Subject: Six-axis arm for body-welding cells

Hello,

We supply welding units to builders of car-body lines, who fit them into their own cells. We need a floor-mounted six-axis industrial arm with its spot-welding supply lines already on it, 1,500 a year.

It must carry 210 kg, centred up to 240 mm ahead of the tool flange and 270 mm aside, and reach 2,700 mm from the base axis to the wrist centre. The base must turn full circle with no dead sector. In passing moves we need 100 deg/s on the three main axes and 150 deg/s on the three wrist axes. It should repeat within 0.1 mm. The wrist enters door openings, so it may be at most 350 mm across.

Complete with lines it may weigh 1,300 kg. Folded, it must pass under a 2.2 m door, carried on truck forks 140 x 60 mm. The halls have spatter, dust and hosing down, and reach 50 °C. Gearing and electronics must be sealed to IP65.

These are fixed:
- Floor plates: M24 bolts at (±378, ±282) and (±282, ±378) mm, and two 20 mm pins on a 940 mm circle.
- Tools: ISO 9409-1-160.
- Our cabinet: 400 V, three inverters of 13 A (40 A peak) and three of 7 A (21 A peak), 24 V for brakes, positions over RS-485.
- Supplies to the front of the arm: 60 A welding power at 500 V, air, cooling water out and back. All connect at the rear of the base.

We aim at a works cost of 30,000 euros without the cabinet. Our makers run a foundry with a machine shop. They can cut only straight gear teeth, and they have no gear grinding of their own.

Regards,
Purchasing, welding units

The designer's answer:

## What 210 kg at 2.7 m asks of each axis

The load weighs 210 x 9.81 = 2,060 N. I put the flange 240 mm ahead of the wrist centre, so the load acts 480 mm ahead of axis 5 and 270 mm aside.

- Axis 6: 2,060 x 0.27 = 556 N m.
- Axis 5: 2,060 x √(0.48² + 0.27²) = 1,135 N m.
- Axis 3: 2,060 x 1.75 = 3,605 N m from the load, with the wrist bent so that it lies furthest out; about 4,900 N m with the forearm and wrist, an estimate.
- Axis 2: 2,060 x 2.90 = 5,974 N m from the load; about 11,900 N m in all, an estimate.

Axis 2 stands 350 mm ahead of axis 1 and 675 mm up. The link is 1,154 mm long, and the wrist centre lies 1,200 mm along the forearm and 41 mm lower. Axis 2 ends its range 5° above level, so the reach is 350 + 1,154 x cos 5° + √(1,200² + 41²) = 2,700 mm. A link of 1,150 mm would leave it 4 mm short.

## Three layout choices

| Question | Option | Result at the limits |
|---|---|---|
| Holding axis 2 | Larger motor alone | 11,900 / (265.7 x 0.85) = 53 N m; a 13 A motor gives 27. Loses |
| | Coil-spring balancer | The same pull curve stores 16.8 kJ; at 700 MPa that is 10.8 dm³, or 85 kg of wire. Loses |
| | **Gas-loaded oil cylinder** | About 35 kg, estimated |
| Folding | Link and forearm in one plane | Their half depths add up to about 250 mm. At 28° from parallel they clash within 250 / sin 28° = 530 mm of the elbow. Loses |
| | **Link beside the forearm** | The forearm swings past; the link takes some twist |
| Wrist motors | On the wrist | A 240 mm motor on reducer 5 ends 385 mm from the middle. Loses on width |
| | **Two behind the elbow, one in the forearm** | Wrist 295 mm across; needs long shafts and bevel gears |

## Balancing the shoulder

The cylinder pivots on the column's tail and pulls on an eye 200 mm from axis 2. A 32 mm rod in a 60 mm bore leaves 20.2 cm² for the oil. Two 0.98 litre accumulators, charged to 150 bar with the link upright, reach about 206 bar at full reach. There the pull is 206 bar x 20.2 cm² = 41.7 kN, and on a 195 mm lever it gives 8.1 kN m.

The drive's worst remaining share is about 5,700 N m, an estimate. Fast moves in a hot hall raise the pressure to an estimated 293 bar at 55 °C. Accumulators and rupture discs are for 350 bar.

## Two motor types for six axes

To hold cost down, axes 1 to 3 each have the same type of 5.5 kW motor (27 N m, 13 A), and axes 4 to 6 each the same 2.8 kW type (8 N m, 7 A). All have brakes and resolvers. Bought cycloidal reducers bring their own main bearings.

| Axis | Total ratio | Holds, N m | Rated / peak, N m | Top speed, deg/s |
|---|---|---|---|---|
| 1 | 255.5 | level floor | 5,800 / 12,000 | 123 |
| 2 | 266 | 5,700 | 6,100 / 16,000 | 115 |
| 3 | 249 | 4,900 | 5,700 / 12,000 | 112 |
| 4 | 221 | 1,150 | 1,400 / 3,000 | 179 |
| 5 | 239 | 1,150 | 1,400 / 3,000 | 172 |
| 6 | 155 | 560 | 800 / 1,900 | 219 |

Axis 2, for example, is 27 x 265.7 x 0.85 = 6,100 N m. Its motor turns at 115 / 6 x 265.7 = 5,090 rpm, below its 5,500 rpm limit. Rated torque ends at 1,950 rpm, so top speed serves only moments of a move.

## A full turn, with a stop and cables through it

A fixed stop would lose the width of its lug and buffers: 160 mm at a radius of 290 mm, or 32°. So the lug pushes a trailing stop, which slides 123.5 mm each way in the base and ends the turn at 186°. Two acetal shoes guide it over 81 mm.

Reducer 1 is hollow, and all lines rise through a 94 mm liner. The free length of 630 mm takes 185° each way, or 294° a metre. Power runs in single cores, which bear 323° or more, loose in a sleeve.

## Driving a narrow wrist

Two tubes, 40 x 1.5 mm, run from the rear motors through the forearm. They turn at up to 6,940 rpm and whirl at about 9,000, an estimate. Spur gears bring the drives onto the wrist's axis. One bevel pair serves axis 5; two more pairs with three spur gears between them serve axis 6.

The makers cut straight teeth only, and the small bevels run at π x 0.045 x 5,660 / 60 = 13.3 m/s. They are therefore crowned, and ground outside after hardening. Shims of 0.5 mm, picked in steps of 0.05, set each mesh.

## Materials and processes

| Pieces | Material | Process and what it asks |
|---|---|---|
| Base, column, link arm | Ductile iron | Sand cast with cores, milled; 3 mm stock on faces |
| Wrist body, swivel housing, stop lug | Ductile iron | Sand cast, machined |
| Forearm, wrist root | Aluminium A356-T6 | Cast, heat treated outside, milled; threads three diameters deep at reducer 3 |
| Wrist cover | Aluminium A356 | Gravity die cast |
| Tool flange, piston rod, balancer pins | 42CrMo4 | Turned |
| Gears and pinions | 16MnCr5 | Turned, cut, case hardened, ground outside |
| Long shafts | S355 tube, 16MnCr5 ends | Welded, then straightened and balanced outside |
| Barrel, rear eye | S355 | Turned, welded; the bore is honed after welding |
| Gland, piston | Ductile iron | Turned |
| Connection box | S235 sheet | Laser cut, bent, powder coated |

Iron is the cheap choice at 1,500 a year, and near the base its weight costs little. The forearm hangs on axes 2 and 3. In iron with the same 13 mm walls it would weigh 2.6 times as much, so it is aluminium.

## Lines and connections

Everything connects at the rear of the base. The lines of motors 3 to 6 loop under the shoulder, run through the hollow link and cross to the forearm. The welding lines follow in a thicker conduit, clamped to the link's outer face, and run through a spring retractor above the forearm to the front. The resolver board has its own IP66 housing, because the connection box around it has drains and is only splash-proof.

## Assembly and service

1. Fit cable tube and trailing stop to the base. Lower the column with reducer 1 onto it and bolt from below.
2. Fit motor 1, the link with reducer 2, then motor 2.
3. Build the wrist core on a bench, join it to the forearm, add motors 3 to 5 and the swivel, then hang the forearm on the link.
4. Pin the balancer at both ends.
5. Fit box, harness and welding lines.

Gauge cartridges on axes 1 to 5 and a setting fork on axis 6 find zero. Motor 6 is bolted to the wrist root inside the forearm, so changing it means taking the wrist off.

## Check against the brief

| Target | Verdict |
|---|---|
| 210 kg at the given centre | Motor torque not shown for axis 2, the tightest: 5,700 of 6,100 N m on estimated weights, with the balancer fully charged at 20 °C. The parts must be weighed and the sum redone; its 115 deg/s leaves room for a higher ratio. The tilting loads on the reducers' bearings are to be worked out and tested |
| Reach 2,700 mm | Met, with axis 2 at its end 5° above level: 350 + 1,154 x cos 5° + 1,200.7 = 2,700.3 mm |
| Full circle | Met, ±185° |
| 100 and 150 deg/s in passing | Met; the slowest axes reach 112 and 172. At top speed axes 2, 3 and 5 still peak at 6,900, 7,100 and 2,070 N m, above what they hold |
| Repeat within 0.1 mm | To be tested |
| Wrist 350 mm | Met, 295 mm |
| 1,300 kg | Met on an estimate of 1,150 kg; to be weighed |
| Folded under 2.2 m | Met, about 1,985 mm to the retractor's top, which leaves about 215 mm for lifting it |
| Forks 140 x 60 mm | Met, tunnels 166 x 78 mm |
| IP65 | To be tested, as is what spatter does to conduits, hoses and bellows |
| 50 °C | To be tested; the motors' torque at that heat must be had from their maker; balancer estimated below its 350 bar limit |
| Floor, tool flange, cabinet, supplies | Met: eight M24 and two 20 mm pin holes as given; 11 M10 threads on 160 mm; 13 and 7 A motors, 24 V brakes, RS-485; 60 A, air and two water lines from rear to front |
| 30,000 euros | Not costed; served by two motor types, iron castings and straight bevels; prices and shop hours must be added up before release |

Weak spots, all still open:

- An axis 1 buffer takes about 3 kJ, an estimate. That covers a braked run-on, not a crash at full speed and load: 210 kg at 3.18 m and 2.15 rad/s alone bring ½ x 210 x (3.18 x 2.15)² = 4.9 kJ. Buffers, lug and trailing stop must be resized for the whole arm's energy at full reach, which has to be worked out; longer buffers would need a longer slot to keep the full circle, and with it a wider base casting there, as the slot already runs nearly to its sides.
- The buffers of axes 2, 3 and 5 are shorter and need the same sum. On axis 2 the load alone brings ½ x 210 x (2.90 x 2.01)² = 3.6 kJ, too much even for an axis 1 buffer, so larger ones must be fitted there.
- Axes 4 and 6 have no mechanical stops. An overrun would wind up the gun's lines, so the buyer must be asked whether the cabinet limits these axes safely; if not, they need stops.
- The trailing stop would lock at a friction of 0.4. Its shoes have 0.25 when dry, so the slot is greased to keep a wide margin. How long the grease lasts in dust must be tried.
- The forearm's large bores are too big for the boring head. They are milled with a spring pass, and each must be gauged; if the first ones miss H7, a larger head is needed.
- Heavy places in the castings may hold voids: the column's ring, beside the link's eye, the swivel housing, and the forearm's lug and motor flange. The first castings are to be X-rayed there, and their feeders changed where voids show.

I have yet to put the stronger stops of axes 1 and 2 into the model that follows. They hold up the release, because people work near the arm.

design.py (build123d, millimetres) builds the pieces and their assembly, and ends with product, the parts list, where each made piece names the folder of its shop programs. Its other words: bodies: what moves as one, the first standing still; joins: how the copies of a body hold; joints: a tree, each at 0 in the pose drawn; stops: copies that meet at the end of a range; loops: pins that close a linkage; couples: gears, screws, belts and cables; order: each copy with the way it comes from, and how far; show: about six seconds of the product at work; stands: false if it is held, hung or bolted down; mounted: what a wall, door or bench holds; slings: cloth or cord fast to two bodies; yearly: how many are made in a year; spec: the ratings, loads, sizes and flows of such a product; drives: what moves each axis; tools: tool points with their payload; harnesses: wires and cables with their ends, holds and runs, cut to length. Part 1 of 5:

FILE: design.py
"""Six-axis industrial arm, 210 kg at 2700 mm, with a spot-welding dress pack, folded for transport.

Each link has its own frame: X forward, Y to the robot's left, Z up, with the link arm upright and the forearm level.
"""
import math
from bisect import bisect
from collections import namedtuple
from functools import cache
from itertools import accumulate

from build123d import *


# ---------------------------------------------------------------- kinds of feature
WAYS = {"+X": (1, 0, 0), "-X": (-1, 0, 0), "+Y": (0, 1, 0), "-Y": (0, -1, 0), "+Z": (0, 0, 1), "-Z": (0, 0, -1)}
PITCH = {3: 0.5, 4: 0.7, 5: 0.8, 6: 1, 8: 1.25, 10: 1.5, 12: 1.75, 16: 2}  # ISO 261
CLEARANCE = {4: 4.5, 5: 5.5, 6: 6.6, 8: 9, 10: 11, 12: 13.5, 16: 17.5}  # ISO 273
CAP_HEAD = {4: (7, 3), 5: (8.5, 4), 6: (10, 5), 8: (13, 6), 10: (16, 8), 12: (18, 10), 16: (24, 14)}  # ISO 4762: head, key
MODULE, BEVEL_MODULE, BACKLASH = 2, 2.5, 0.12  # of the gears
CROWN = 0.04  # the teeth of the bevels and of the long shafts' ends are so much thinner at their ends
# After hardening the gears go out to a gear shop, which grinds their flanks: spur gears to ISO 1328 grade 5, and bevels, which run at up to 13.3 m/s,
# to ISO 17485 grade 5 from their ground seats. The bevels come back in pairs, tried for their contact pattern

Drilled = namedtuple("Drilled", "at way d depth tap tap_depth pitch reamed", defaults=(0, 0, 0, False))
Seat = namedtuple("Seat", "name axis d floor mouth centre rim", defaults=((0, 0), None))  # a round milled face or bore; rim: where its lead-in lies
Keyway = namedtuple("Keyway", "width length start floor")  # floor: from the shaft's axis
Groove = namedtuple("Groove", "d start width rim", defaults=(0,))  # rim: the diameter at which its edges are broken
Teeth = namedtuple("Teeth", "count start end shift module", defaults=(0, MODULE))
Bevel = namedtuple("Bevel", "count face back")  # back: the flat face behind the teeth, from the apex
Turned = namedtuple("Turned", "start outside inside grooves recesses", defaults=((), (), ()))  # steps (diameter, end, chamfer) along Z
Bent = namedtuple("Bent", "thickness width path holes")  # path: (x, z) of the sheet's middle; holes: (leg, along it, y, diameter or (length, width), tap)


def point(axis, along, u=0, v=0):
    return {"X": (along, u, v), "Y": (u, along, v), "Z": (u, v, along)}[axis]


def turn(p, angle, about=(0, 0)):
    """The point p turned by angle, and then set off from about."""
    c, s = math.cos(math.radians(angle)), math.sin(math.radians(angle))
    return (about[0] + p[0] * c - p[1] * s, about[1] + p[0] * s + p[1] * c, *p[2:])


def ring_of(circle, count, first=0, centre=(0, 0)):
    return [turn((circle / 2, 0), first + 360 * k / count, centre) for k in range(count)]


def oblong(u0, u1, v0, v1, *corner):
    return [(u0, v0, *corner), (u1, v0, *corner), (u1, v1, *corner), (u0, v1, *corner)]


def both_sides(points):
    """An outline from its half above the first axis."""
    return [*points, *[(p[0], -p[1], *p[2:]) for p in points[::-1] if p[1]]]


def tapped(at, way, size, length, pitch=None, depth=None):
    pitch = pitch or PITCH[size]
    return Drilled(at, WAYS.get(way, way), round(size - pitch + 0.01, 1), depth or length + 2 * pitch, size, length, pitch)


class Bolts(namedtuple("Bolts", "size length way seat spots")):
    """A set of ISO 4762 screws: their heads bear at seat, and their shanks point along way."""

    def at(self, level):
        return [point(self.way[1], level, *spot) for spot in self.spots]

    def clear(self, depth):
        return [Drilled(p, WAYS[self.way], CLEARANCE[self.size], depth) for p in self.at(self.seat)]

    def tapped(self, face, more=0):
        return [tapped(p, self.way, self.size, self.length - abs(face - self.seat) + 2 * PITCH[self.size] + more) for p in self.at(face)]

    def about(self, centre):
        return self._replace(spots=[turn(spot, 0, centre) for spot in self.spots])


class Dowels(namedtuple("Dowels", "d length axis face spots")):
    """A set of pins, half on each side of a joint's face."""

    def holes(self, side):
        return [Drilled(point(self.axis, self.face, *spot), WAYS[side + self.axis], self.d, self.length / 2 + 3, reamed=True) for spot in self.spots]

    def places(self, side="+"):
        """Z points to that side, and X along the line between a pair."""
        way, line = Vector(WAYS[side + self.axis]), Vector(self.spots[0]) - Vector(*self.spots[1:])
        return [Location(Plane(Vector(point(self.axis, self.face, *spot)) - way * (self.length / 2), point(self.axis, 0, line.X, line.Y), way)) for spot in self.spots]


class Gauge(namedtuple("Gauge", "seat way wall notch")):
    """A gauge cartridge on one link, whose pin is pushed along way into a notch of the other link; each place is in its own link's frame."""

    def hole(self):
        return tapped(self.seat, self.way, 8, 15, depth=self.wall + 8)

    def mark(self):
        return Drilled(self.notch, WAYS[self.way], 8, 0.3)  # the drill's cone is the notch


# ---------------------------------------------------------------- axes
SHOULDER = (350, 675)  # axis 2 from axis 1 and the floor
LINK_LENGTH, ARM_LENGTH, ARM_DROP, HAND_LENGTH = 1154, 1200, 41, 240
ELBOW = (0, LINK_LENGTH)
POSE = {"A1": 0, "A2": -140, "A3": 152, "A4": 0, "A5": -115, "A6": 0}
LIMITS = {"A1": (-185, 185), "A2": (-140, -5), "A3": (-120, 155), "A4": (-350, 350), "A5": (-125, 125), "A6": (-350, 350)}
STOCK, DRAFT = 3, 1.5  # on the machined faces of castings, and on their walls
LEAD_IN, EDGE_BREAK = 0.8, 0.3
FIT = 0.04  # clearance of spigots and sliding seats, taken off the shaft
GAP = 0.15  # between the parts of a bought unit
PILOT_FIT = 0.02  # of the spigots of motors and reducers, which centre the gears: h6 in H7 bores
PIN_PRESS = 0.02  # interference of the shanks of the diamond pins: p6 in reamed holes
# Beside a pilot or a round dowel, diamond pins only set the angle: their lands bear across the line between the holes, whose distance is then free to scatter
# The forearm's pilots are too large for the boring head, and aluminium is not ground: they are milled with a spring pass and gauged
# The resolvers repeat with each turn of a motor, so each axis has a mechanical zero: gauges on axes 1 to 5, and two holes for a setting fork on axis 6.
# All of them meet with the link upright, the forearm level and the wrist straight
SHORT_PIN, LONG_PIN, SETTING_HOLE = 32, 88, (5, 8)  # reach of the gauges' pins, drawn back; diameter and depth

# ---------------------------------------------------------------- motors and gearing
Motor = namedtuple("Motor", "side corner flange stator brake length spigot circle screw shaft reach key")
MAIN_MOTOR = Motor(190, 31, 14, 190, 255, 290, 180, 215, 12, 32, 58, (10, 3))  # IEC 60072 flange FF215
WRIST_MOTOR = Motor(126, 25, 10, 125, 185, 240, 110, 130, 8, 20, 40, (6, 2.5))  # IEC 60072 flange FF130
MOTOR_SPIGOT, SOCKET_RISE, SOCKET_APART, SOCKET_HALF = 8, 17, 36, 22
PINION_BOLT = Bolts(8, 100, "-Z", 145, [(0, 0)])  # on a bonded seal, so that no oil follows it
MAIN_PINION = Teeth(14, 120, 144, 0.3)  # from the motor's face
CENTRE_GEAR = Teeth(146, 358, 378, -0.3)
CRANK_GEAR = Teeth(62, -18, 0, -0.3)
CRANK_CIRCLE = MODULE * (MAIN_PINION.count + CRANK_GEAR.count)
CRANK_LEVEL = -91
PINION_4, PINION_5 = Teeth(21, 318, 336), Teeth(21, 341, 359)  # these and the following: from the wrist centre
WHEEL_4, WHEEL_5 = Teeth(62, 318, 334), Teeth(62, 342, 358)
TRANSFER_GEAR = Teeth(29, 92, 106)
LARGE_BEVEL, SMALL_BEVEL = Bevel(26, 9, 37), Bevel(18, 9, 26)
REDUCTION = {"A1": 24.5, "A2": 60, "A3": 56, "A4": 75, "A5": 81, "A6": 155}  # of the cycloidal stages
MOTOR_1 = (-MODULE * (MAIN_PINION.count + CENTRE_GEAR.count) / 2, 0)
SHAFT_OFFSET = MODULE * (PINION_4.count + WHEEL_4.count) / 2
IDLER_X = MODULE * TRANSFER_GEAR.count
APEX_X = 2 * IDLER_X  # where the last bevel pair meets axis 6


def motor_bolts(motor, way, face, centre=(0, 0)):
    return Bolts(motor.screw, {12: 35, 8: 25}[motor.screw], way, face - motor.flange * sum(WAYS[way]), ring_of(motor.circle, 4, 45, centre))


# ---------------------------------------------------------------- conduit clamps
Clamp = namedtuple("Clamp", "bore height screws")
BOX_CLAMP, SMALL_CLAMP, LARGE_CLAMP = Clamp(42, 40, 84), Clamp(54, 40, 96), Clamp(64, 48, 112)
CLAMP_WIDTH, CLAMP_FOOT = 36, 10


class Mount(namedtuple("Mount", "clamp up face centre angle")):
    """A clamp on a face that looks along up; the conduit runs at angle in that face."""

    def bolts(self):
        way = {"+": "-", "-": "+"}[self.up[0]] + self.up[1]
        return Bolts(8, 20, way, self.face + CLAMP_FOOT * sum(WAYS[self.up]), ring_of(self.clamp.screws, 2, self.angle + 90, self.centre))

    def studs(self, sheet):
        """On sheet, the screws stand up through it, and nuts hold the clamp."""
        return self.bolts()._replace(length=25, way=self.up, seat=self.face - sheet)

    def nuts(self):
        return [facing(self.up, p) for p in self.bolts().at(self.bolts().seat)]

    def pad(self):
        half = self.clamp.screws / 2 + 15
        return [turn(p, self.angle, self.centre) for p in both_sides([(-22, half, 12), (22, half, 12)])]


TIE_FOOT, TIE_HEIGHT, TIE_REACH = 3, 9, 14  # of a mount for a cable tie: its foot, its bridge, and from its screw to the tie


class Tie(namedtuple("Tie", "up face centre angle")):
    """A mount for a cable tie, with its screw at centre; its bridge lies toward angle."""

    def bolts(self):
        return Bolts(5, 12, {"+": "-", "-": "+"}[self.up[0]] + self.up[1], self.face + TIE_FOOT * sum(WAYS[self.up]), [self.centre])

    def pad(self):
        return [turn(p, self.angle, self.centre) for p in both_sides([(-12, 12, 8), (TIE_REACH + 12, 12, 8)])]


# Each earth wire has a screw of its own, on a face that is machined, left bare and greased; a conical spring washer keeps its lug pressed
EARTH_BOSS, EARTH_LUG, EARTH_WASHER, CLAD_WASHER = 20, 2, (8.4, 18, 2), (8.5, 18, 1)


class Earth(namedtuple("Earth", "up face spots under", defaults=(0,))):
    """Earth points on a face that looks along up; under: what lies between the face and the lugs."""

    def level(self, rise):
        return self.face + rise * sum(WAYS[self.up])

    def bolts(self):
        return Bolts(8, 20, {"+": "-", "-": "+"}[self.up[0]] + self.up[1], self.level(self.under + EARTH_LUG + EARTH_WASHER[2]), self.spots)

    def holes(self):
        return self.bolts().tapped(self.face)

    def bosses(self, root):
        return [rod(self.up[1], EARTH_BOSS, self.level(STOCK), root, p) for p in self.spots]

    def seats(self):
        return [Seat("earth face", self.up[1], EARTH_BOSS + 4, self.face, self.level(STOCK + 2), p) for p in self.spots]


# ---------------------------------------------------------------- base
BASE_HALF, BASE_TOP, BASE_WALL, FOOT_TOP, FOOT_RELIEF = 415, 226, 14, 30, 12
FOOT = [(372, 205, 60), (BASE_HALF, 262, 25), (BASE_HALF, 322, 25), (322, BASE_HALF, 25), (232, BASE_HALF, 25), (205, 409, 60)]
BASE_LEVELS = [(24, 364, 232, 406, 45), (198, 232, 100, 390, 45)]  # z, half length in the middle and at the sides, half width, corner
TUNNEL_Y, TUNNEL_Z, TUNNEL_WIDTH, TUNNEL_HEIGHT = 291, 134, 166, 78  # for the forks of a lift truck
POCKET_HALF, POCKET_FLOOR, NECK_D = 108, 95, 404
FLOOR_BOLTS = [turn(p, 90 * k) for k in range(4) for p in ((378, 282), (282, 378))]
FLOOR_PINS = ring_of(940, 2, 45)
JACK_HOLES = ring_of(940, 2, 135)
TOWER_BACK, TOWER_HALF, TOWER_TOP, TOWER_HEAD = -375, 135, 310, (184, 200)  # the head: half width, underside
LUG_CHANNEL = (251, 327, 228, 291)  # radii, floor and roof
DUCT_HALF, DUCT_TOP = 105, 150
TIE_BRIDGE, TIE_SPOTS = (-200, 30), (36, -42)  # x and top of the bar that the harnesses are tied to, and their y
STOP_SLOT_HALF, STOP_RELIEF, STOP_WIDTH = 136, 18, 25  # a cut across each end of the slots lets the stop bear flat
STOP_SLOTS = [(-362, -262, STOP_SLOT_HALF, 290), (-362, -339, 174, 250), (-327, -262, STOP_SLOT_HALF, 232)]  # x from, x to, half length, floor
# Two acetal shoes guide the stop over 81 in the long slot, which is greased, and keep its steel 1 clear all round. It is pushed 70 beside and 19 below their middle,
# so it would lock only at a friction of 0.4; they have 0.1, or 0.25 when dry
SHOE, SHOE_AT, SHOE_CORNER, STOP_GAP = (22.6, 59, 28), (-350.5, 279.5), 2, 1
SHOE_BOLTS = Bolts(6, 30, "-Z", 20, both_sides([(0, 17)]))
STOP_TRAVEL = STOP_SLOT_HALF - STOP_WIDTH / 2
CARRIER_1_BOLTS = Bolts(16, 60, "+Z", 190, ring_of(300, 12, 15))
STOP_COVER_BOLTS = Bolts(8, 20, "-Z", TOWER_TOP + 6, both_sides([(-324, 162), (-285, 162)]))
BOX_BOLTS = Bolts(8, 16, "+X", TOWER_BACK - 4, [(120, 138), (-120, 138), (-120, 60), (-160, 228)])
HOUSING, HOUSING_AT, HOUSING_WALL, HOUSING_EAR = (222, 146, 55), (52, 245), 3, 119  # of the resolver board: its size, and y, z of its middle
HOUSING_BOLTS = Bolts(6, 16, "+X", BOX_BOLTS.seat - HOUSING_WALL, both_sides([(-HOUSING_EAR, 25), (HOUSING_EAR, 25)])).about(HOUSING_AT)
BASE_EARTH = Earth("-X", TOWER_BACK - 8, [(122, 45 + 32 * k) for k in range(3)])  # from the stud, to the link arm, to the column
BASE_SEATS = [
    *[Seat("foot", "Z", 270, 0, -10, p) for p in ring_of(905, 4, 45)],
    Seat("face for the carrier screws", "Z", 336, CARRIER_1_BOLTS.seat, 180),
    Seat("reducer face", "Z", 410, BASE_TOP, BASE_TOP + 6),
    Seat("reducer pilot", "Z", 200, 217, BASE_TOP + 6, rim=BASE_TOP),
    Seat("tower top", "Z", 430, TOWER_TOP, TOWER_TOP + 6, (-272, 0)),
    *[Seat("spot face", "Z", 50, FOOT_TOP - 2, FOOT_TOP + 4, p) for p in FLOOR_BOLTS]]
GAUGE_1 = Gauge(turn((258, 0, TOWER_TOP + 8 + LONG_PIN), GAUGE_1_ANGLE := -138), "-Z", 12, turn((258, 0, TOWER_TOP), GAUGE_1_ANGLE))
BASE_HOLES = [
    *[Drilled((*p, FOOT_TOP), WAYS["-Z"], 25, 36) for p in FLOOR_BOLTS],  # M24, ISO 273 fine
    *[Drilled((*p, FOOT_TOP), WAYS["-Z"], 20, 36, reamed=True) for p in FLOOR_PINS],
    *[tapped((*p, FOOT_TOP), "-Z", 10, 37) for p in JACK_HOLES],
    *[Drilled((TIE_BRIDGE[0], y + side, FOOT_RELIEF), WAYS["+Z"], 7, 22) for y in TIE_SPOTS for side in (-10, 10)],
    *CARRIER_1_BOLTS.clear(40), *STOP_COVER_BOLTS.tapped(TOWER_TOP), *BOX_BOLTS.tapped(TOWER_BACK),
    *[h for y, z in HOUSING_BOLTS.spots for h in HOUSING_BOLTS._replace(spots=[(y, z)]).tapped(TOWER_BACK, 5 if abs(y) < STOP_SLOT_HALF else 0)],  # tapped right through where a slot lies behind
    *BASE_EARTH.holes(), GAUGE_1.mark()]

# ---------------------------------------------------------------- column
RING_D, CASE_1_FOOT, COLUMN_FOOT, COLUMN_WALL = 486, 262, 349, 13
CASE_1_SPOTS = ring_of(456, 18, 10)
CASE_1_BOLTS = Bolts(12, 110, "+Z", CASE_1_FOOT, CASE_1_SPOTS[2:-2])
LUG_BOLTS = Bolts(12, 130, "+Z", CASE_1_FOOT - 20, CASE_1_SPOTS[-2:] + CASE_1_SPOTS[:2])
LUG_DOWEL = Dowels(20, 40, "Z", CASE_1_FOOT, [(226, 0)])  # takes the shear of a run-on
LUG_SEATS = [Seat("face to the reducer", "Z", 506, CASE_1_FOOT, CASE_1_FOOT + 30), *[Seat("spot face", "Z", 24, LUG_BOLTS.seat, LUG_BOLTS.seat - 6, p) for p in LUG_BOLTS.spots]]
LUG_KNOB, LUG_HALF, LUG_SPAN, LUG_BUFFER = (290, 261), 20, 35, 60  # x and z of the knob, half its width, half the lug's angle, length of its buffers
LUG_HOLES, LUG_THREAD = LUG_BOLTS.clear(24), tapped((LUG_KNOB[0], -LUG_HALF, LUG_KNOB[1]), "+Y", 10, 2 * LUG_HALF + 4)
COLUMN_ROWS = [(-470, -160, 128, 545, 668, 3.5), (-420, -165, 156, 502, 672, 4), (-340, -160, 186, 440, 672, 4.5), (-245, -154, 210, 380, 673, 4.5),
               (-120, -142, 229, 358, 686, 4.5), (-35, -120, 234, 356, 708, 4.5), (40, -72, 233, 356, 738, 4.5), (125, 4, 224, 358, 800, 4.5),
               (245, 6, 200, 370, 842, 4.5), (350, 6, 168, 416, 860, 4.5), (440, 7, 138, 476, 830, 4.5), (510, 10, 110, 560, 770, 4)]  # x, y from and to, z from and to, fullness
DOME = [(0, COLUMN_FOOT - STOCK), (RING_D / 2, COLUMN_FOOT - STOCK), (RING_D / 2, 398, 30), (185, 456, 120), (70, 472), (0, 472)]
GEAR_ROOM = [(0, 330), (186, 330), (186, 420, 20), (150, 443, 30), (80, 452, 8), (76, 428), (0, 428)]
TUB_MOUTH = [(-345, -120, 80), (-66, -120, 50), (95, 45, 50), (95, 190, 60), (-150, 190, 200), (-345, 140, 80)]
CHEEK_D, HOOD_LEAN, MOTOR_1_FACE, MOTOR_2_FACE, PEDESTAL_HALF = 410, 17, 500, 32, 100
TAIL, TAIL_D, TAIL_ENDS = (-450, 605), 144, (-212, 174)
BALANCER_Y = -262
PIVOT_BOLTS, PIVOT_FLOOR = Bolts(10, 180, "-Z", 38, ring_of(26, 2, 90)), -145  # through cap and pin into the floor of the column's bore
TAIL_PAD, TAIL_VENT = (-439, 682), (56, 95, 160)  # x and top of the pad; diameter, y and angle of the hole that holds the tail's core
PINION_BOSS = (104, 402, 438)  # carries a bearing close to the teeth of pinion 1
PEDESTAL_POCKET = [(-262, 406), (-221, 410, 12), (-221, 446, 12), (-262, 446)]  # cores out the back of the pedestal; its floor falls toward the drains
COLLAR = (130, 477)  # round the cable tube, above the floor of the tub; a V-ring on the tube runs on it and covers the gap over the oil seal
TUB_DRAINS = [Drilled((*p, COLUMN_FOOT + 10), WAYS["+Z"], 14, 55) for p in ((222, 135), (-222, 130), (-233, -108))]  # at its three low points
GAUGE_2 = Gauge(point("Y", 16, *turn((228, 0), GAUGE_2_ANGLE := 12, SHOULDER)), "-Y", 12, point("Y", -18, *turn((228, 0), GAUGE_2_ANGLE)))
CARRIER_2_BOLTS = Bolts(12, 55, "-Y", MOTOR_2_FACE, ring_of(310, 18, 10))
MOTOR_1_BOLTS = motor_bolts(MAIN_MOTOR, "-Z", MOTOR_1_FACE, MOTOR_1)
MOTOR_2_BOLTS = motor_bolts(MAIN_MOTOR, "-Y", MOTOR_2_FACE, SHOULDER)
SIDE_PAD = -250
SIDE_BOLTS = Bolts(10, 20, "+Y", SIDE_PAD - 6, [(-28, 378), (28, 378)])
FLANK_MOUNT = Mount(SMALL_CLAMP, "+Y", 226, (-235, 590), 60)
TAIL_MOUNT = Mount(LARGE_CLAMP, "+Y", TAIL_ENDS[1], TAIL, 45)
BELLY_MOUNT = Mount(SMALL_CLAMP, "-Z", 468, (-440, -70), 90)
HEAD_MOUNT = Mount(BOX_CLAMP, "-X", 87, (101, 754), 90)  # the motor lines hang from it through axis 1
COLUMN_EARTH, COLUMN_TIE = Earth("+Y", 226, [(-228, 488)]), Tie("+Y", 240, (-30, 540), 55)  # the tie holds the lines of motor 2
BUFFER_D, BUFFER_LENGTH, BUFFER_GAP = 50, 33, 2.5  # the gap to the cast lug at the end of the range
BUFFER_2 = (245, -45, -13)  # seat of the front buffer on the link arm; the rear one is its mirror image
COLUMN_SEATS = [
    Seat("foot", "Z", RING_D + 8, COLUMN_FOOT, COLUMN_FOOT - 8),
    Seat("bore for reducer 1", "Z", 410, 382, COLUMN_FOOT - 8, rim=COLUMN_FOOT),
    Seat("seal face", "Z", 160, 431, 420), Seat("seal seat", "Z", 130, 443, 420, rim=431), Seat("face for the V-ring", "Z", COLLAR[0] + 2, COLLAR[1], COLLAR[1] + 12),
    Seat("pilot of motor 1", "Z", MAIN_MOTOR.spigot, MOTOR_1_FACE - 10, MOTOR_1_FACE + 5, MOTOR_1, MOTOR_1_FACE),
    Seat("seat of the pinion bearing", "Z", 80.015, PINION_BOSS[1] - 1, PINION_BOSS[2] + 1, MOTOR_1),
    Seat("face for reducer 2", "Y", 360, 0, -8, SHOULDER),
    Seat("pilot bore of axis 2", "Y", MAIN_MOTOR.spigot, MOTOR_2_FACE + 8, -8, SHOULDER, 0),
    Seat("tail face", "Y", 130, TAIL_ENDS[0], TAIL_ENDS[0] - 8, TAIL),
    Seat("bore for the pivot", "Y", 60, PIVOT_FLOOR, TAIL_ENDS[0] - 8, TAIL, TAIL_ENDS[0]),
    Seat("face for motor 2", "Y", 336, MOTOR_2_FACE, MOTOR_2_FACE + 8, SHOULDER), *COLUMN_EARTH.seats()]
COLUMN_PLUGS, DRAIN_1 = [((40, -150, 459), "+Z")], (0, -200, 242)  # filler in the column, drain in the carrier of reducer 1
COLUMN_HOLES = [
    *CASE_1_BOLTS.tapped(COLUMN_FOOT), *LUG_BOLTS.tapped(COLUMN_FOOT), *MOTOR_1_BOLTS.tapped(MOTOR_1_FACE), *MOTOR_2_BOLTS.tapped(MOTOR_2_FACE, 12),
    *CARRIER_2_BOLTS.about(SHOULDER).clear(36), *SIDE_BOLTS.tapped(SIDE_PAD), *[h for m in (FLANK_MOUNT, TAIL_MOUNT, BELLY_MOUNT, HEAD_MOUNT) for h in m.bolts().tapped(m.face)],
    *PIVOT_BOLTS._replace(way="+Y", seat=BALANCER_Y - PIVOT_BOLTS.seat).about(TAIL).tapped(PIVOT_FLOOR), *[tapped((TAIL_PAD[0], y, TAIL_PAD[1]), "-Z", 10, 16) for y in (-85, 65)], GAUGE_2.hole(),
    *COLUMN_EARTH.holes(), *COLUMN_TIE.bolts().tapped(COLUMN_TIE.face)]

# ---------------------------------------------------------------- link arm
LINK_PLANE = Plane((0, 0, 0), (0, 0, 1), (-1, 0, 0))
LINK_WALL, HUB_FACE, HUB_BACK, HEAD_FACE, HEAD_D, RECESS_D = 10, -95, -168, -185, 334, 250
LINK_ROWS = [(-112, -352, -112, -164, 164, 4.5), (-50, -360, -108, -203, 196, 4.5), (30, -368, -104, -217, 208, 4.5), (110, -375, -102, -210, 198, 4.5),
             (210, -382, -104, -195, 177, 4.2), (320, -388, -128, -175, 157, 4), (450, -391, -160, -156, 138, 3.8), (630, -389, -184, -141, 123, 3.8),
             (780, -378, -192, -137, 119, 3.8), (934, -354, -192, -142, 130, 4), (1049, -326, -192, -154, 149, 4.5), (1154, -302, -192, -163, 163, 5),
             (1204, -294, -192, -155, 155, 5), (1254, -288, -192, -129, 129, 5), (1289, -282, -194, -90, 90, 4), (1307, -272, -198, -50, 50, 3), (1314, -255, -205, -18, 18, 2.5)]  # z, y from and to, -x from and to, fullness
ARCH = [(-260, -140), (-260, -30), (-150, -45), (-60, 35, 150), (40, 80, 150), (150, 30, 80), (260, 5), (260, -140)]
EYE, EYE_D, EYE_FACES, EYE_GAP = (-200, -4), 126, (-364, -160), 58
FORK_RELIEF, CHEEK_BOSS = 3, 50  # the fork is cored wider, and only a boss on each cheek is faced
BUFFER_HORN = [(130, 140), (180, BUFFER_2[2]), (274, BUFFER_2[2]), (268, 28, 60), (205, 105, 200), (147, 159)]
LIFTING_EYE = (-205, 172)
GAUGE_3 = Gauge((0, -222, LINK_LENGTH + 178), "+Y", 28, (0, -132, 178))
LINK_EARTH, LINK_TIE = Earth("-Y", HUB_BACK - 14, [(-4, -25), (28, -25)]), Tie("-Y", HUB_BACK - 8, (12, 30), 90)
CABLE_EXIT = (150, (0, LINK_LENGTH - 72), -262)  # diameter, middle and floor of the scoop below the head's recess
LINK_PLUGS = [((-70, HUB_BACK, -110), "-Y"), ((110, HUB_BACK, -70), "-Y")]
CASE_2_BOLTS = Bolts(12, 60, "-Y", -56, ring_of(384, 36, 5))
CARRIER_3_BOLTS = Bolts(12, 55, "+Y", -220, ring_of(210, 18, 10))
PIN_PLATE_BOLTS = Bolts(8, 20, "+Y", EYE_FACES[0] + 3, ring_of(62, 2, 50, EYE))
MOUTH_MOUNT = Mount(SMALL_CLAMP, "+Y", -356, (30, 130), 90)  # inside the link
MOUTH_BOLTS = MOUTH_MOUNT.bolts()._replace(way="+Y", seat=MOUTH_MOUNT.face - 15, length=40)
LINK_MOUNTS = [Mount(LARGE_CLAMP, "-Y", -393, (30, 300), 90), Mount(LARGE_CLAMP, "-Y", -391, (10, 700), 108)]
BUFFER_3, BUFFER_3_ANGLES = (213, -159), (-10, 29)  # radius and y; angles of the two seats on the forearm
LINK_SEATS = [
    Seat("face for reducer 2", "Y", CHEEK_D + 4, HUB_FACE, HUB_FACE + 8),
    Seat("bore for reducer 2", "Y", 350, -128, HUB_FACE + 8, rim=HUB_FACE),
    Seat("face for reducer 3", "Y", HEAD_D + 8, HEAD_FACE, HEAD_FACE + 8, ELBOW),
    Seat("pilot of reducer 3", "Y", 120, HEAD_FACE - 8, HEAD_FACE + 8, ELBOW, HEAD_FACE),
    Seat("face for the carrier screws", "Y", 236, CARRIER_3_BOLTS.seat, -230, ELBOW),
    *[Seat("counterbore", "Y", 16, MOUTH_BOLTS.seat, -384, p) for p in MOUTH_BOLTS.spots],
    *LINK_EARTH.seats(),
    Seat("cheeks of the fork", "Y", CHEEK_BOSS + 4, BALANCER_Y + EYE_GAP / 2, BALANCER_Y - EYE_GAP / 2, EYE),
    Seat("seat of the pin plate", "Y", 86, EYE_FACES[0] + 8, EYE_FACES[0] - 12, EYE),
    Seat("bore for the rod pin", "Y", 40, -208, EYE_FACES[0] - 12, EYE, EYE_FACES[0] + 8)]
LINK_HOLES = [
    *CASE_2_BOLTS.tapped(HUB_FACE), *CARRIER_3_BOLTS.about(ELBOW).clear(39), *PIN_PLATE_BOLTS.tapped(EYE_FACES[0] + 8),
    *MOUTH_BOLTS.clear(18), *[h for m in (*LINK_MOUNTS, LINK_TIE) for h in m.bolts().tapped(m.face)], *LINK_EARTH.holes(), GAUGE_2.mark(), GAUGE_3.hole(),
    *[tapped((side * BUFFER_2[0], *BUFFER_2[1:]), "+Z", 10, 21) for side in (1, -1)]]

# ---------------------------------------------------------------- forearm
ARM_BACK, ARM_FRONT, ARM_WALL, CASE_3_FACE, CASE_3_D, MOTOR_3_FACE = -200, 765, 13, -135, 344, 50
ARM_ROWS = [(ARM_BACK - STOCK, -211, 150, -108, 108, 6), (-130, -211, 156, -118, 118, 5.2), (-30, -204, 165, -125, 125, 4.5), (60, -196, 160, -127, 127, 4),
            (170, -186, 135, -126, 126, 3.2), (260, -177, 113, -123, 123, 2.7), (365, -168, 95, -120, 120, 2.3), (485, -160, 81, -118, 118, 2.1),
            (600, -159, 77, -118, 118, 2), (700, -163, 81, -122, 122, 2), (ARM_FRONT + STOCK, -165, 83, -124, 124, 2)]  # x, z from and to, -y from and to, fullness
FLANK_ROWS = [(205, -184, 90, -118, 128, 3.2), (300, -180, 85, -116, 124, 2.7), (400, -171, 80, -114, 120.5, 2.35), (485, -163, 76, -112, 118, 2.15), (580, -156, 72, -110, 113, 2)]
CREASE = [(200, -58), (390, -122, 900), (590, -171), (590, 100), (200, 100)]  # the flanks swell above this line
ARM_DRUM = [(0, CASE_3_FACE - STOCK), (CASE_3_D / 2, CASE_3_FACE - STOCK), (CASE_3_D / 2 + 2, -55, 20), (150, -10), (152, 30), (148, 138, 5), (0, 138)]
ARM_AXIS = (0, -ARM_DROP)
REAR_MOTORS = [(0, -ARM_DROP + SHAFT_OFFSET), (0, -ARM_DROP - SHAFT_OFFSET)]  # axes 4 and 5; motor 6 lies inside the forearm
TOP_PADS, PAD_TOP, DRESS_PAD = (-172, 208), 172, (340, 118)
WINDOW, WINDOW_FACE = (350, -ARM_DROP), 130  # lets in the cables of motor 6
SIDE_GASKET, LID_FACE = 1, WINDOW_FACE + 0.8  # one gasket lies under the shelf and the hatch cover, squeezed by a fifth
HATCH, HATCH_HALF = (540, -ARM_DROP), (84, 58)  # a hand hole right over its plugs
HATCH_BOLTS = Bolts(6, 16, "-Y", LID_FACE + 4, both_sides([(-72, 42), (72, 42)])).about(HATCH)
SIDE_OUTLINE = oblong(WINDOW[0] - 92, HATCH[0] + HATCH_HALF[0], HATCH[1] - HATCH_HALF[1], HATCH[1] + HATCH_HALF[1], 14)
SIDE_OPENINGS = [oblong(x - long, x + long, z - high, z + high, 24) for (x, z), long, high in ((WINDOW, 66, 40), (HATCH, 60, 48))]
FRONT_RING, FRONT_BORE = 52, 196  # takes the threads of the wrist screws
CASE_3_BOLTS = Bolts(10, 60, "+Y", CASE_3_FACE - 30, ring_of(322, 16, 11.25))  # three diameters of thread in the aluminium
CASE_3_DOWELS = Dowels(10, 30, "Y", CASE_3_FACE, ring_of(322, 2))
MOTOR_3_BOLTS = motor_bolts(MAIN_MOTOR, "-Y", MOTOR_3_FACE)
REAR_MOTOR_BOLTS = [motor_bolts(WRIST_MOTOR, "+X", ARM_BACK, c) for c in REAR_MOTORS]
PLATE = 10  # thickness of the retractor's posts and the dress plate
POST_BOLTS = Bolts(10, 30, "-Z", PAD_TOP + PLATE, [(x, y) for x in TOP_PADS for y in (-35, 35)])
DRESS_BOLTS = Bolts(10, 30, "-Z", DRESS_PAD[1] + PLATE, [(DRESS_PAD[0] + x, y) for x in (-30, 30) for y in (-22, 22)])
ARM_MOUNTS = [Mount(SMALL_CLAMP, "+Z", DRESS_BOLTS.seat, (304, -61), 125), Mount(LARGE_CLAMP, "+Z", DRESS_BOLTS.seat, (450, 10), 125)]
WINDOW_BOLTS = Bolts(8, 20, "-Y", LID_FACE + 4, [(WINDOW[0] + x, WINDOW[1] + z) for x in (-78, 78) for z in (-40, 40)])
ROOT_BACK, ROOT_FRONT = ARM_FRONT - ARM_LENGTH, -310  # from the wrist centre
WRIST_SPOTS = ring_of(222, 16, 11.25)
CASE_4_BOLTS = Bolts(10, 55, "-X", -273, WRIST_SPOTS[1::4])
WRIST_BOLTS = Bolts(10, 200, "-X", -273, [p for p in WRIST_SPOTS if p not in CASE_4_BOLTS.spots])
WRIST_RELIEF = 10  # these screws have 32 of thread, so the forearm's threads begin this far in: 172 gripped, 28 engaged
WRIST_DOWELS = Dowels(8, 24, "X", ROOT_BACK, CASE_4_BOLTS.spots[::2])  # line the pinions up with motors 4 and 5
ARM_SEATS = [
    Seat("face for reducer 3", "Y", CASE_3_D + 8, CASE_3_FACE, CASE_3_FACE - 8),
    Seat("bore for reducer 3", "Y", 296, -108, CASE_3_FACE - 8, rim=CASE_3_FACE),
    Seat("seal face", "Y", 90, -56, -66), Seat("seal seat", "Y", 52, SEAL_3_FLOOR := -40, -66, rim=-56), Seat("way for the pinion", "Y", 40, -28, -66),
    Seat("face for motor 3", "Y", 262, MOTOR_3_FACE, MOTOR_3_FACE + 8),
    Seat("pilot of motor 3", "Y", MAIN_MOTOR.spigot, 17, MOTOR_3_FACE + 8, rim=MOTOR_3_FACE),
    Seat("window face", "Y", 230, WINDOW_FACE, WINDOW_FACE + 8, WINDOW), Seat("hatch face", "Y", 220, WINDOW_FACE, WINDOW_FACE + 8, HATCH),
    Seat("rear face", "X", 420, ARM_BACK, ARM_BACK - 8, (0, -30)),
    *[Seat("pilot of a wrist motor", "X", WRIST_MOTOR.spigot, ARM_BACK + 30, ARM_BACK - 8, c, ARM_BACK) for c in REAR_MOTORS],
    Seat("wrist face", "X", 260, ARM_FRONT, ARM_FRONT + 8, ARM_AXIS),
    Seat("wrist pilot", "X", 204, ARM_FRONT - 8, ARM_FRONT + 8, ARM_AXIS, ARM_FRONT),
    *[Seat("room for a coupling", "X", 42, ARM_FRONT - FRONT_RING - 1, ARM_FRONT + 8, c) for c in REAR_MOTORS]]
ARM_PLUGS = [((0, -85, CASE_3_D / 2), "+Z")]
ARM_DRAIN = [((690, 0, -162), (0, 0, -1), 22)]  # for condensate, at the low point when the wrist hangs down
ARM_EARTH = Earth("-X", ARM_BACK, [(88, REAR_MOTORS[1][1])], CLAD_WASHER[2])  # a copper-clad washer parts the lug from the aluminium
FLANK_TIE = Tie("+Y", 124, (236, 46), 90)
ARM_TIES = [*[Tie("-X", ARM_BACK, (88, z + 56), 90) for _, z in REAR_MOTORS], FLANK_TIE]  # for the lines of motors 4 to 6
ARM_HOLES = [
    *CASE_3_BOLTS.tapped(CASE_3_FACE), *MOTOR_3_BOLTS.tapped(MOTOR_3_FACE, 8), *[h for b in REAR_MOTOR_BOLTS for h in b.tapped(ARM_BACK, 10)],
    *POST_BOLTS.tapped(PAD_TOP), *DRESS_BOLTS.tapped(DRESS_PAD[1]), *WINDOW_BOLTS.tapped(WINDOW_FACE), *HATCH_BOLTS.tapped(WINDOW_FACE), *ARM_EARTH.holes(),
    *[h for tie in ARM_TIES for h in tie.bolts().tapped(tie.face)],
    *CASE_3_DOWELS.holes("+"), *WRIST_DOWELS._replace(face=ARM_FRONT, spots=[turn(p, 0, ARM_AXIS) for p in WRIST_DOWELS.spots]).holes("-"), GAUGE_3.mark(),
    ARM_MOUNTS[0].bolts()._replace(seat=DRESS_PAD[1]).clear(5)[1],  # room for the tip of a clamp's screw
    *WRIST_BOLTS._replace(seat=ARM_LENGTH + WRIST_BOLTS.seat).about(ARM_AXIS).tapped(ARM_FRONT), *WRIST_BOLTS._replace(seat=ARM_FRONT).about(ARM_AXIS).clear(WRIST_RELIEF),
    *[tapped(point("Y", BUFFER_3[1], *turn((BUFFER_3[0], 0), a)), point("Y", 0, *turn((0, side), a)), 10, 21) for a, side in zip(BUFFER_3_ANGLES, (1, -1))]]

# ---------------------------------------------------------------- wrist, about the wrist centre
MOTOR_6_FACE, PINION_BEARINGS = ROOT_BACK - 6, (378, 413)
PINION_AXES = [(0, SHAFT_OFFSET), (0, -SHAFT_OFFSET)]
MOTOR_6_BOLTS = motor_bolts(WRIST_MOTOR, "+X", MOTOR_6_FACE)
GAUGE_4, HOLDER_FOOT, HOLDER_WIDTH = Gauge((-256, 135, 0), "-Y", 12, (-256, 102, 0)), 119, 25
HOLDER_AT = (-338, 0)
HOLDER_BOLTS = Bolts(6, 25, "-Y", GAUGE_4.seat[1], [(-7, 0), (7, 0)]).about(HOLDER_AT)
HOLDER_DOWELS = Dowels(5, 20, "Y", HOLDER_FOOT, ring_of(38, 2, 180, HOLDER_AT))  # they keep the zero of axis 4
GAUGE_5 = Gauge((-132, 86, 0), "-Y", 20, (-132, 51.6, 0))
STOP_PAD, STOP_PAD_SEAT = (36, 10), (-164, 49)  # diameter and height; x and radius. The swivel's nose meets the pads just past each end of axis 5
ROOT_SEATS = [
    Seat("face for reducer 4", "X", 250, ROOT_FRONT, ROOT_FRONT + 8),
    Seat("bore for reducer 4", "X", 200, ROOT_FRONT - 8, ROOT_FRONT + 8, rim=ROOT_FRONT),
    *[s for c in PINION_AXES for s in (Seat("room for a pinion", "X", 50, -372, ROOT_FRONT + 8, c), Seat("bearing seat", "X", 42, -425, -370, c, -372))],
    Seat("face for motor 6", "X", 216, MOTOR_6_FACE, MOTOR_6_FACE - 8),
    Seat("pilot of motor 6", "X", WRIST_MOTOR.spigot, -408, MOTOR_6_FACE - 8, rim=MOTOR_6_FACE),
    *[Seat("seal seat", "X", 32, -423, MOTOR_6_FACE - 8, c, MOTOR_6_FACE) for c in PINION_AXES],
    Seat("flat for the gauge holder", "Y", 60, HOLDER_FOOT, HOLDER_FOOT + 6, HOLDER_AT)]
ROOT_SPIGOT = 203.75
ROOT_GROOVE = Groove(44.5, -378, 1.85)  # DIN 472 42
ROOT_PLUGS = [((-388, 121, 0), "+Y"), ((-340, 0, -120), "-Z")]
ROOT_HOLES = [*CASE_4_BOLTS.tapped(ROOT_FRONT), *MOTOR_6_BOLTS.tapped(MOTOR_6_FACE), *WRIST_BOLTS._replace(seat=ROOT_FRONT).clear(65), *WRIST_BOLTS._replace(seat=ROOT_BACK, way="+X").clear(65),
              *WRIST_DOWELS.holes("+"), *HOLDER_BOLTS.tapped(HOLDER_FOOT), *HOLDER_DOWELS.holes("-")]
HOLDER_HOLES = [*HOLDER_BOLTS.clear(18), *[hole._replace(depth=18) for hole in HOLDER_DOWELS.holes("+")], GAUGE_4.hole()]
NECK_FOOT, HEAD_SIDES, WRIST_HEAD_D = -238, (-52, 42), 134
NECK = [(0, NECK_FOOT - STOCK), (100, NECK_FOOT - STOCK), (100, NECK_FOOT + 4), (94, -214), (63, -214, 4), (56, -170, 300), (49, -110, 300), (47, -20), (0, -20)]
CARRIER_4_BOLTS = Bolts(10, 40, "-X", -217, ring_of(160, 16, 11.25))
CARRIER_4_DOWEL = WRIST_DOWELS._replace(face=NECK_FOOT, spots=[(80, 0)])  # ties the notch for the zero of axis 4 to the wrist body
CARRIER_5_SPOTS = [turn((53, 0), 12.5 + 25 * k) for k in range(6)]  # on each side of the neck's bore
CARRIER_5_BOLTS = Bolts(12, 100, "-Y", 124, both_sides(CARRIER_5_SPOTS[:3] + CARRIER_5_SPOTS[4:]))
CARRIER_5_DOWELS = Dowels(12, 30, "Y", HEAD_SIDES[1], both_sides(CARRIER_5_SPOTS[3:4]))
CARTRIDGE_BOLTS = Bolts(6, 35, "+Y", -79, ring_of(64, 6, 30))  # the cartridge and the cover sit on flange sealant
BODY_SEATS = [
    Seat("face for reducer 5", "Y", 176, HEAD_SIDES[1], HEAD_SIDES[1] + 14),
    Seat("pilot of reducer 5", "Y", 84, 20, HEAD_SIDES[1] + 14, rim=HEAD_SIDES[1]),
    Seat("face for the cartridge", "Y", 126, HEAD_SIDES[0], HEAD_SIDES[0] - 8),
    Seat("pilot of the cartridge", "Y", 50, -30, HEAD_SIDES[0] - 8, rim=HEAD_SIDES[0]),
    Seat("face for reducer 4", "X", 210, NECK_FOOT, NECK_FOOT - 8),
    Seat("rear bearing seat", "X", 80, -211, NECK_FOOT - 8, rim=NECK_FOOT),
    Seat("front bearing seat", "X", 71.99, -62, -212),
    *[Seat("seat of a stop pad", "Z", STOP_PAD[0] + 4, side * STOP_PAD_SEAT[1], side * 64, (STOP_PAD_SEAT[0], 0)) for side in (1, -1)]]
BODY_PLUGS = [((0, -8, side * 65), (0, 0, side), 32) for side in (1, -1)]  # filler and drain of the two inner bevel pairs, with the depth of their holes
BODY_PLUGS += [((-191, 0, side * 59), (0, 0, side), 28) for side in (1, -1)]  # at the foot of the neck
BODY_HOLES = [*CARRIER_4_BOLTS._replace(seat=NECK_FOOT, way="+X").clear(25), *CARRIER_5_BOLTS.tapped(HEAD_SIDES[1]), *CARTRIDGE_BOLTS.tapped(HEAD_SIDES[0]), GAUGE_5.mark(),
              *CARRIER_4_DOWEL.holes("+"), *CARRIER_5_DOWELS.holes("-")]
FORK_RIGHT, FORK_LEFT, DRUM_D, SWIVEL_FACE, NOSE_D = (-112, -58), (62, 112), 240, 180, 208
OVAL = [(-91, 0), (-68, 54), (5, 84), (80, 68), (135, 57), (160, 36), (166, 0)]  # half of the cover's outline
SWIVEL_NOSE = [(0, 72), (15, 72, 20), (60, 112, 60), (NOSE_D / 2, 148, 25), (NOSE_D / 2, SWIVEL_FACE + STOCK), (0, SWIVEL_FACE + STOCK)]
FORK_ROWS = [(20, 64, 110, -116, 116, 6), (70, 62, 110, -110, 110, 5), (115, 46, 108, -98, 98, 3.5), (145, 20, 104, -88, 88, 2.6), (172, 0, 96, -68, 68, 2.2)]
FORK_BEARING, FORK_FLOAT = 66, 0.5  # it is pressed onto its bare cartridge with a depth sleeve, and floats in an H7 seat, as reducer 5 locates the fork
GEAR_POCKET = (68, -88)  # width and floor
COVER_BOLTS = Bolts(6, 20, "+Y", FORK_RIGHT[0] - 8, both_sides([(-66, 36), (3, 70), (77, 55), (148, 34)]))
CASE_5_BOLTS = Bolts(8, 55, "-Y", 150, ring_of(214, 12, 15))
CASE_6_BOLTS = Bolts(8, 25, "-X", 192, ring_of(188, 12, 15))
FLANGE_BOLTS = Bolts(10, 35, "-X", HAND_LENGTH - 12, ring_of(125, 12, 15))
FLANGE_DOWELS = Dowels(12, 30, "X", FLANGE_BACK := 208, ring_of(125, 2))
# At their least preload the screws of the tool flange hold 2880 N m by friction and those of carrier 5 2990; the lands of each pair of diamond pins bear 1000 N m besides
SWIVEL_SEATS = [
    Seat("cover face", "Y", 276, FORK_RIGHT[0], FORK_RIGHT[0] - 8, (38, 0)),
    Seat("seat of the fork bearing", "Y", 100, FORK_FLOAT - FORK_BEARING, FORK_RIGHT[0] - 8, rim=FORK_RIGHT[0]), Seat("seat of the fork seal", "Y", 95, -54, FORK_RIGHT[0] - 8),
    Seat("seat of the cartridge", "Y", 81, HEAD_SIDES[0], FORK_RIGHT[0] - 8, (APEX_X, 0)), Seat("pilot of the cartridge", "Y", 50, -18, HEAD_SIDES[0] - 2, (APEX_X, 0), HEAD_SIDES[0]),
    Seat("face for reducer 5", "Y", DRUM_D + 8, FORK_LEFT[1], FORK_LEFT[1] + 8),
    Seat("bore for reducer 5", "Y", 190, 52, FORK_LEFT[1] + 8, rim=FORK_LEFT[1]), Seat("room for the carrier", "Y", 174, 39, 60),
    Seat("face for reducer 6", "X", NOSE_D + 8, SWIVEL_FACE, SWIVEL_FACE + 8),
    Seat("bore for reducer 6", "X", 160, 159, SWIVEL_FACE + 8, rim=SWIVEL_FACE)]
COVER_SEATS = [Seat("counterbore", "Y", 14, COVER_BOLTS.seat, FORK_RIGHT[0] - 16, p) for p in COVER_BOLTS.spots]
SWIVEL_HOLES = [
    *COVER_BOLTS.tapped(FORK_RIGHT[0]), *CASE_5_BOLTS.tapped(FORK_LEFT[1]), *CASE_6_BOLTS.tapped(SWIVEL_FACE), *CARTRIDGE_BOLTS.about((APEX_X, 0)).tapped(HEAD_SIDES[0]),
    Drilled((IDLER_X, GEAR_POCKET[1], 0), WAYS["+Y"], 10, 20, reamed=True), GAUGE_5.hole()]
# filler and drain of the nose (last bevel pair and reducer 6), and of the pocket of the transfer gears
SWIVEL_PLUGS = [plug for side in (1, -1) for plug in (((113, 0, side * 58), (-0.6, 0, side * 0.8), 40), ((40, -100, side * 78), (0, 0, side), 50))]
NOSE_MARK = Drilled((SWIVEL_FACE - 8, 0, NOSE_D / 2), WAYS["-Z"], *SETTING_HOLE, reamed=True)

# ---------------------------------------------------------------- turned pieces
KEY_4, KEY_6, KEY_10 = (4, 4, 16), (6, 6, 25), (10, 6, 22)  # DIN 6885 A: width, height, length. The gears are pressed on as well, so that reversals do not work on the keys
INPUT_PINION = Turned(10, [(48, 66), (35.008, 104, 1), (23, 120), (33.2, 144)], [(32.02, 58), (9, 144, 0)])
CABLE_TUBE = Turned(217, [(128, 222.7), (110 - FIT, 490, 2)], [(100, 458, 0.4), (101, 490, 1.5)], [Groove(105.2, 236, 4.15)])
SEAL_TRACK = (422, 452)  # on the cable tube: induction hardened, plunge ground and left bare
TUBE_LINER = Turned(184, [(99.5, 460, 1), (101.09, 490, 1), (108, 497, 2)], [(94, 497, 1.5)])  # keeps the lines off the steel tube and the cast edges at its ends
# A drive shaft is stout in the middle, and slim where it passes motor 6 and pinion 3: it whirls at about 9000 rpm, and runs at 6940 at most. Its short toothed ends rock in the gear couplings.
# After welding it is sent out to be straightened to 0.05 and balanced to G 2.5
DRIVE_LENGTH, SHAFT_TEETH, COUPLING_TEETH = 838, Teeth(28, 6, 18, module=1), Teeth(28, 58, 76, module=1)
SHAFT_END = Turned(0, [(25, 6), (30, 18, 0), (25, 29), (30, 175, 0), (40, 183), (37.42, 199, 1)], [(0, 42), (25, 179, 0), (32, 199)], [Groove(27, 31, 3.15)])
DRIVE_TUBE = Turned(0, [(40, TUBE_LENGTH := DRIVE_LENGTH - 2 * SHAFT_END.outside[4][1], 0.3)], [(37.4, 18, 0.3), (37, TUBE_LENGTH - 18, 0), (37.4, TUBE_LENGTH, 0.3)])
# A gear coupling is hardened like the shaft end, and packed with coupling grease. An O-ring on the shaft shuts its mouth; its keyway lies nearer the axis than its teeth, so the spin keeps these under grease.
GEAR_COUPLING = Turned(0, [(36, 94)], [(20, 55, 0.3), (26.5, 76), (31, 94, 1)], recesses=[Groove(31, 55.3, 3.15)])
COUPLING, COUPLING_SCREW = Turned(0, [(36, 65)], [(20, 65)]), 17  # fast to motor 6; the inner shaft slides in it
PINION_END = 480
PINION_SHAFTS = {t: Turned(t.start, [(46, t.end), (25, PINION_BEARINGS[0]), (20.012, 444), (20 - FIT, PINION_END)], grooves=[Groove(19, 425, 1.3)]) for t in (PINION_4, PINION_5)}
PINION_KEYWAY = Keyway(6, 25, 451, 6.5)
PINION_SLEEVE = Turned(0, [(25, 22.9, 0.3)], [(20.1, 22.9, 0.3)])
WHEELS = {WHEEL_4: Turned(318, [(128, 334)], [(49.97, 334)]), WHEEL_5: Turned(342, [(128, 358), (52, 366)], [(32, 366, 0.3)])}

TUBE_SHAFT = Turned(30, [(35.01, 85), (40, 211), (35, 238), (34.5, 342, 0.2), (32.03, 370)], [(27.98, 43), (24.4, 48, 0), (22, 370)], [Groove(33, 232, 1.5), Groove(30.3, 366, 1.5)])
# In its nose a needle bearing takes the tooth load of the first bevel of axis 6. The ball bearing behind it is free in its bore, and takes the thrust alone.
TUBE_KEYWAYS = [Keyway(10, 22, 45, 13.8), Keyway(10, 22, 343, 12.8)]
INNER_SHAFT, INNER_KEYWAY = Turned(86, [(20 - FIT, 399)], [(12, 114)]), Keyway(6, 25, 372, 6.5)
INNER_SLEEVE = Turned(48, [(18, 85.9, 0.3)], [(15.1, 85.9, 0.3)])
SHIM = 0.5  # behind each bevel gear; picked in steps of 0.05 to set the mesh
BEVEL_SHAFT = Turned(SMALL_BEVEL.back, [(30, 30 - SHIM), (15.01, 86), (12.02, 110)], grooves=[Groove(11.5, 106, 1.1)])
BEVEL_KEYWAY = Keyway(4, 16, 88, 3.2)  # so deep that the key passes the bores of the bearings
BEVEL_HUB = Turned(LARGE_BEVEL.back, [(50, 68 - SHIM)], [(34.99, 68 - SHIM)])
INPUT_5_KEYWAY = Keyway(10, 22, 33, 13.8)
CARTRIDGE = Turned(30, [(50 - FIT, -HEAD_SIDES[0]), (80.02, 86)], [(32.01, 39), (28, 77), (32.01, 86)])  # H7
CARTRIDGE_SLEEVE = Turned(0, [(20, 37.9, 0.3)], [(15.1, 37.9, 0.3)])
TRANSFER_BLANK = Turned(86, [(20, 86.5, 0), (34, 92), (62, 106)], [(12, 106)])
IDLER_BLANK = Turned(92, [(62, 106)], [(28, 94), (31.985, 106)])  # N7
IDLER_PIN = Turned(72, [(10.03, 88), (16, 94), (12, 107)], grooves=[Groove(11.5, 104, 1.1)])
REDUCER_CAP = Turned(138, [(236, 160, 3), (190, 168, 6)], [(170, 156)])
TOOL_FLANGE = Turned(FLANGE_BACK, [(FLANGE_D := 200, HAND_LENGTH, 1.5)], [(60, 228), (0, 232), (100, HAND_LENGTH)], [Groove(194, start, 3.15, FLANGE_D) for start in (218, 228)])  # ISO 9409-1-160
TOOL_HOLES = [Drilled((80, 0, HAND_LENGTH), WAYS["-Z"], 10, 14, reamed=True), *[tapped((*p, HAND_LENGTH), "-Z", 10, 18) for p in ring_of(160, 12)[1:]]]
FLANGE_MARK = Drilled((0, FLANGE_D / 2, 213), WAYS["-Y"], *SETTING_HOLE, reamed=True)
FLANGE_DOWEL_HOLES = FLANGE_DOWELS._replace(axis="Z").holes("+")
FLANGE_HOLES, CAP_HOLES, CARTRIDGE_HOLES = FLANGE_BOLTS._replace(way="-Z"), CASE_5_BOLTS._replace(way="-Z"), CARTRIDGE_BOLTS._replace(way="-Z", seat=-CARTRIDGE_BOLTS.seat)
CAP_PLUGS = [((x, 0, 168), "+Z") for x in (-55, 55)]
COUPLING_HOLES = [tapped((-18, 0, COUPLING_SCREW), "+X", 6, 11)]
# keyways in hubs: width, reach from the axis, from, to
PINION_HUB_KEY, COUPLING_KEY, GEAR_COUPLING_KEY, INNER_HUB_KEY = (10, 19.3, 10, 53), (6.07, 12.8, 0, 65), (6, 12.8, 0, 57), (4, 7.5, 86, 105)  # a key slides in the coupling: DIN 6885, D10
BEVEL_HUB_KEY, TRANSFER_KEY = (10, 20, 22, 68), (4, 7.5, 86, 106)
WHEEL_KEYS = {WHEEL_4: (8, 27.3, 318, 334), WHEEL_5: (10, 19, 342, 366)}
BEARINGS = {"6002": (15, 32, 9), "6004": (20, 42, 12), "6201": (12, 32, 10), "6802": (15, 24, 5), "4902": (15, 28, 13), "6207": (35, 72, 17), "6307": (35, 80, 21),
            "61816": (80, 100, 10), "5008": (40, 68, 38), "5010": (50, 80, 40)}

# ---------------------------------------------------------------- cycloidal reducers: half sections (radius, position) in their link's frame, insides
Reducer = namedtuple("Reducer", "axis carrier case input cranks ring carrier_holes case_holes")
CRANK = [(0, 0), (15, 0), (15, 24), (22, 24), (22, 58), (15, 58), (15, 78), (0, 78)]
CRANK_ANGLES = (0, 120, 240)
CRANK_SPOTS = [turn((CRANK_CIRCLE / 2, 0), a) for a in CRANK_ANGLES]
PLAY = PILOT_FIT / 2
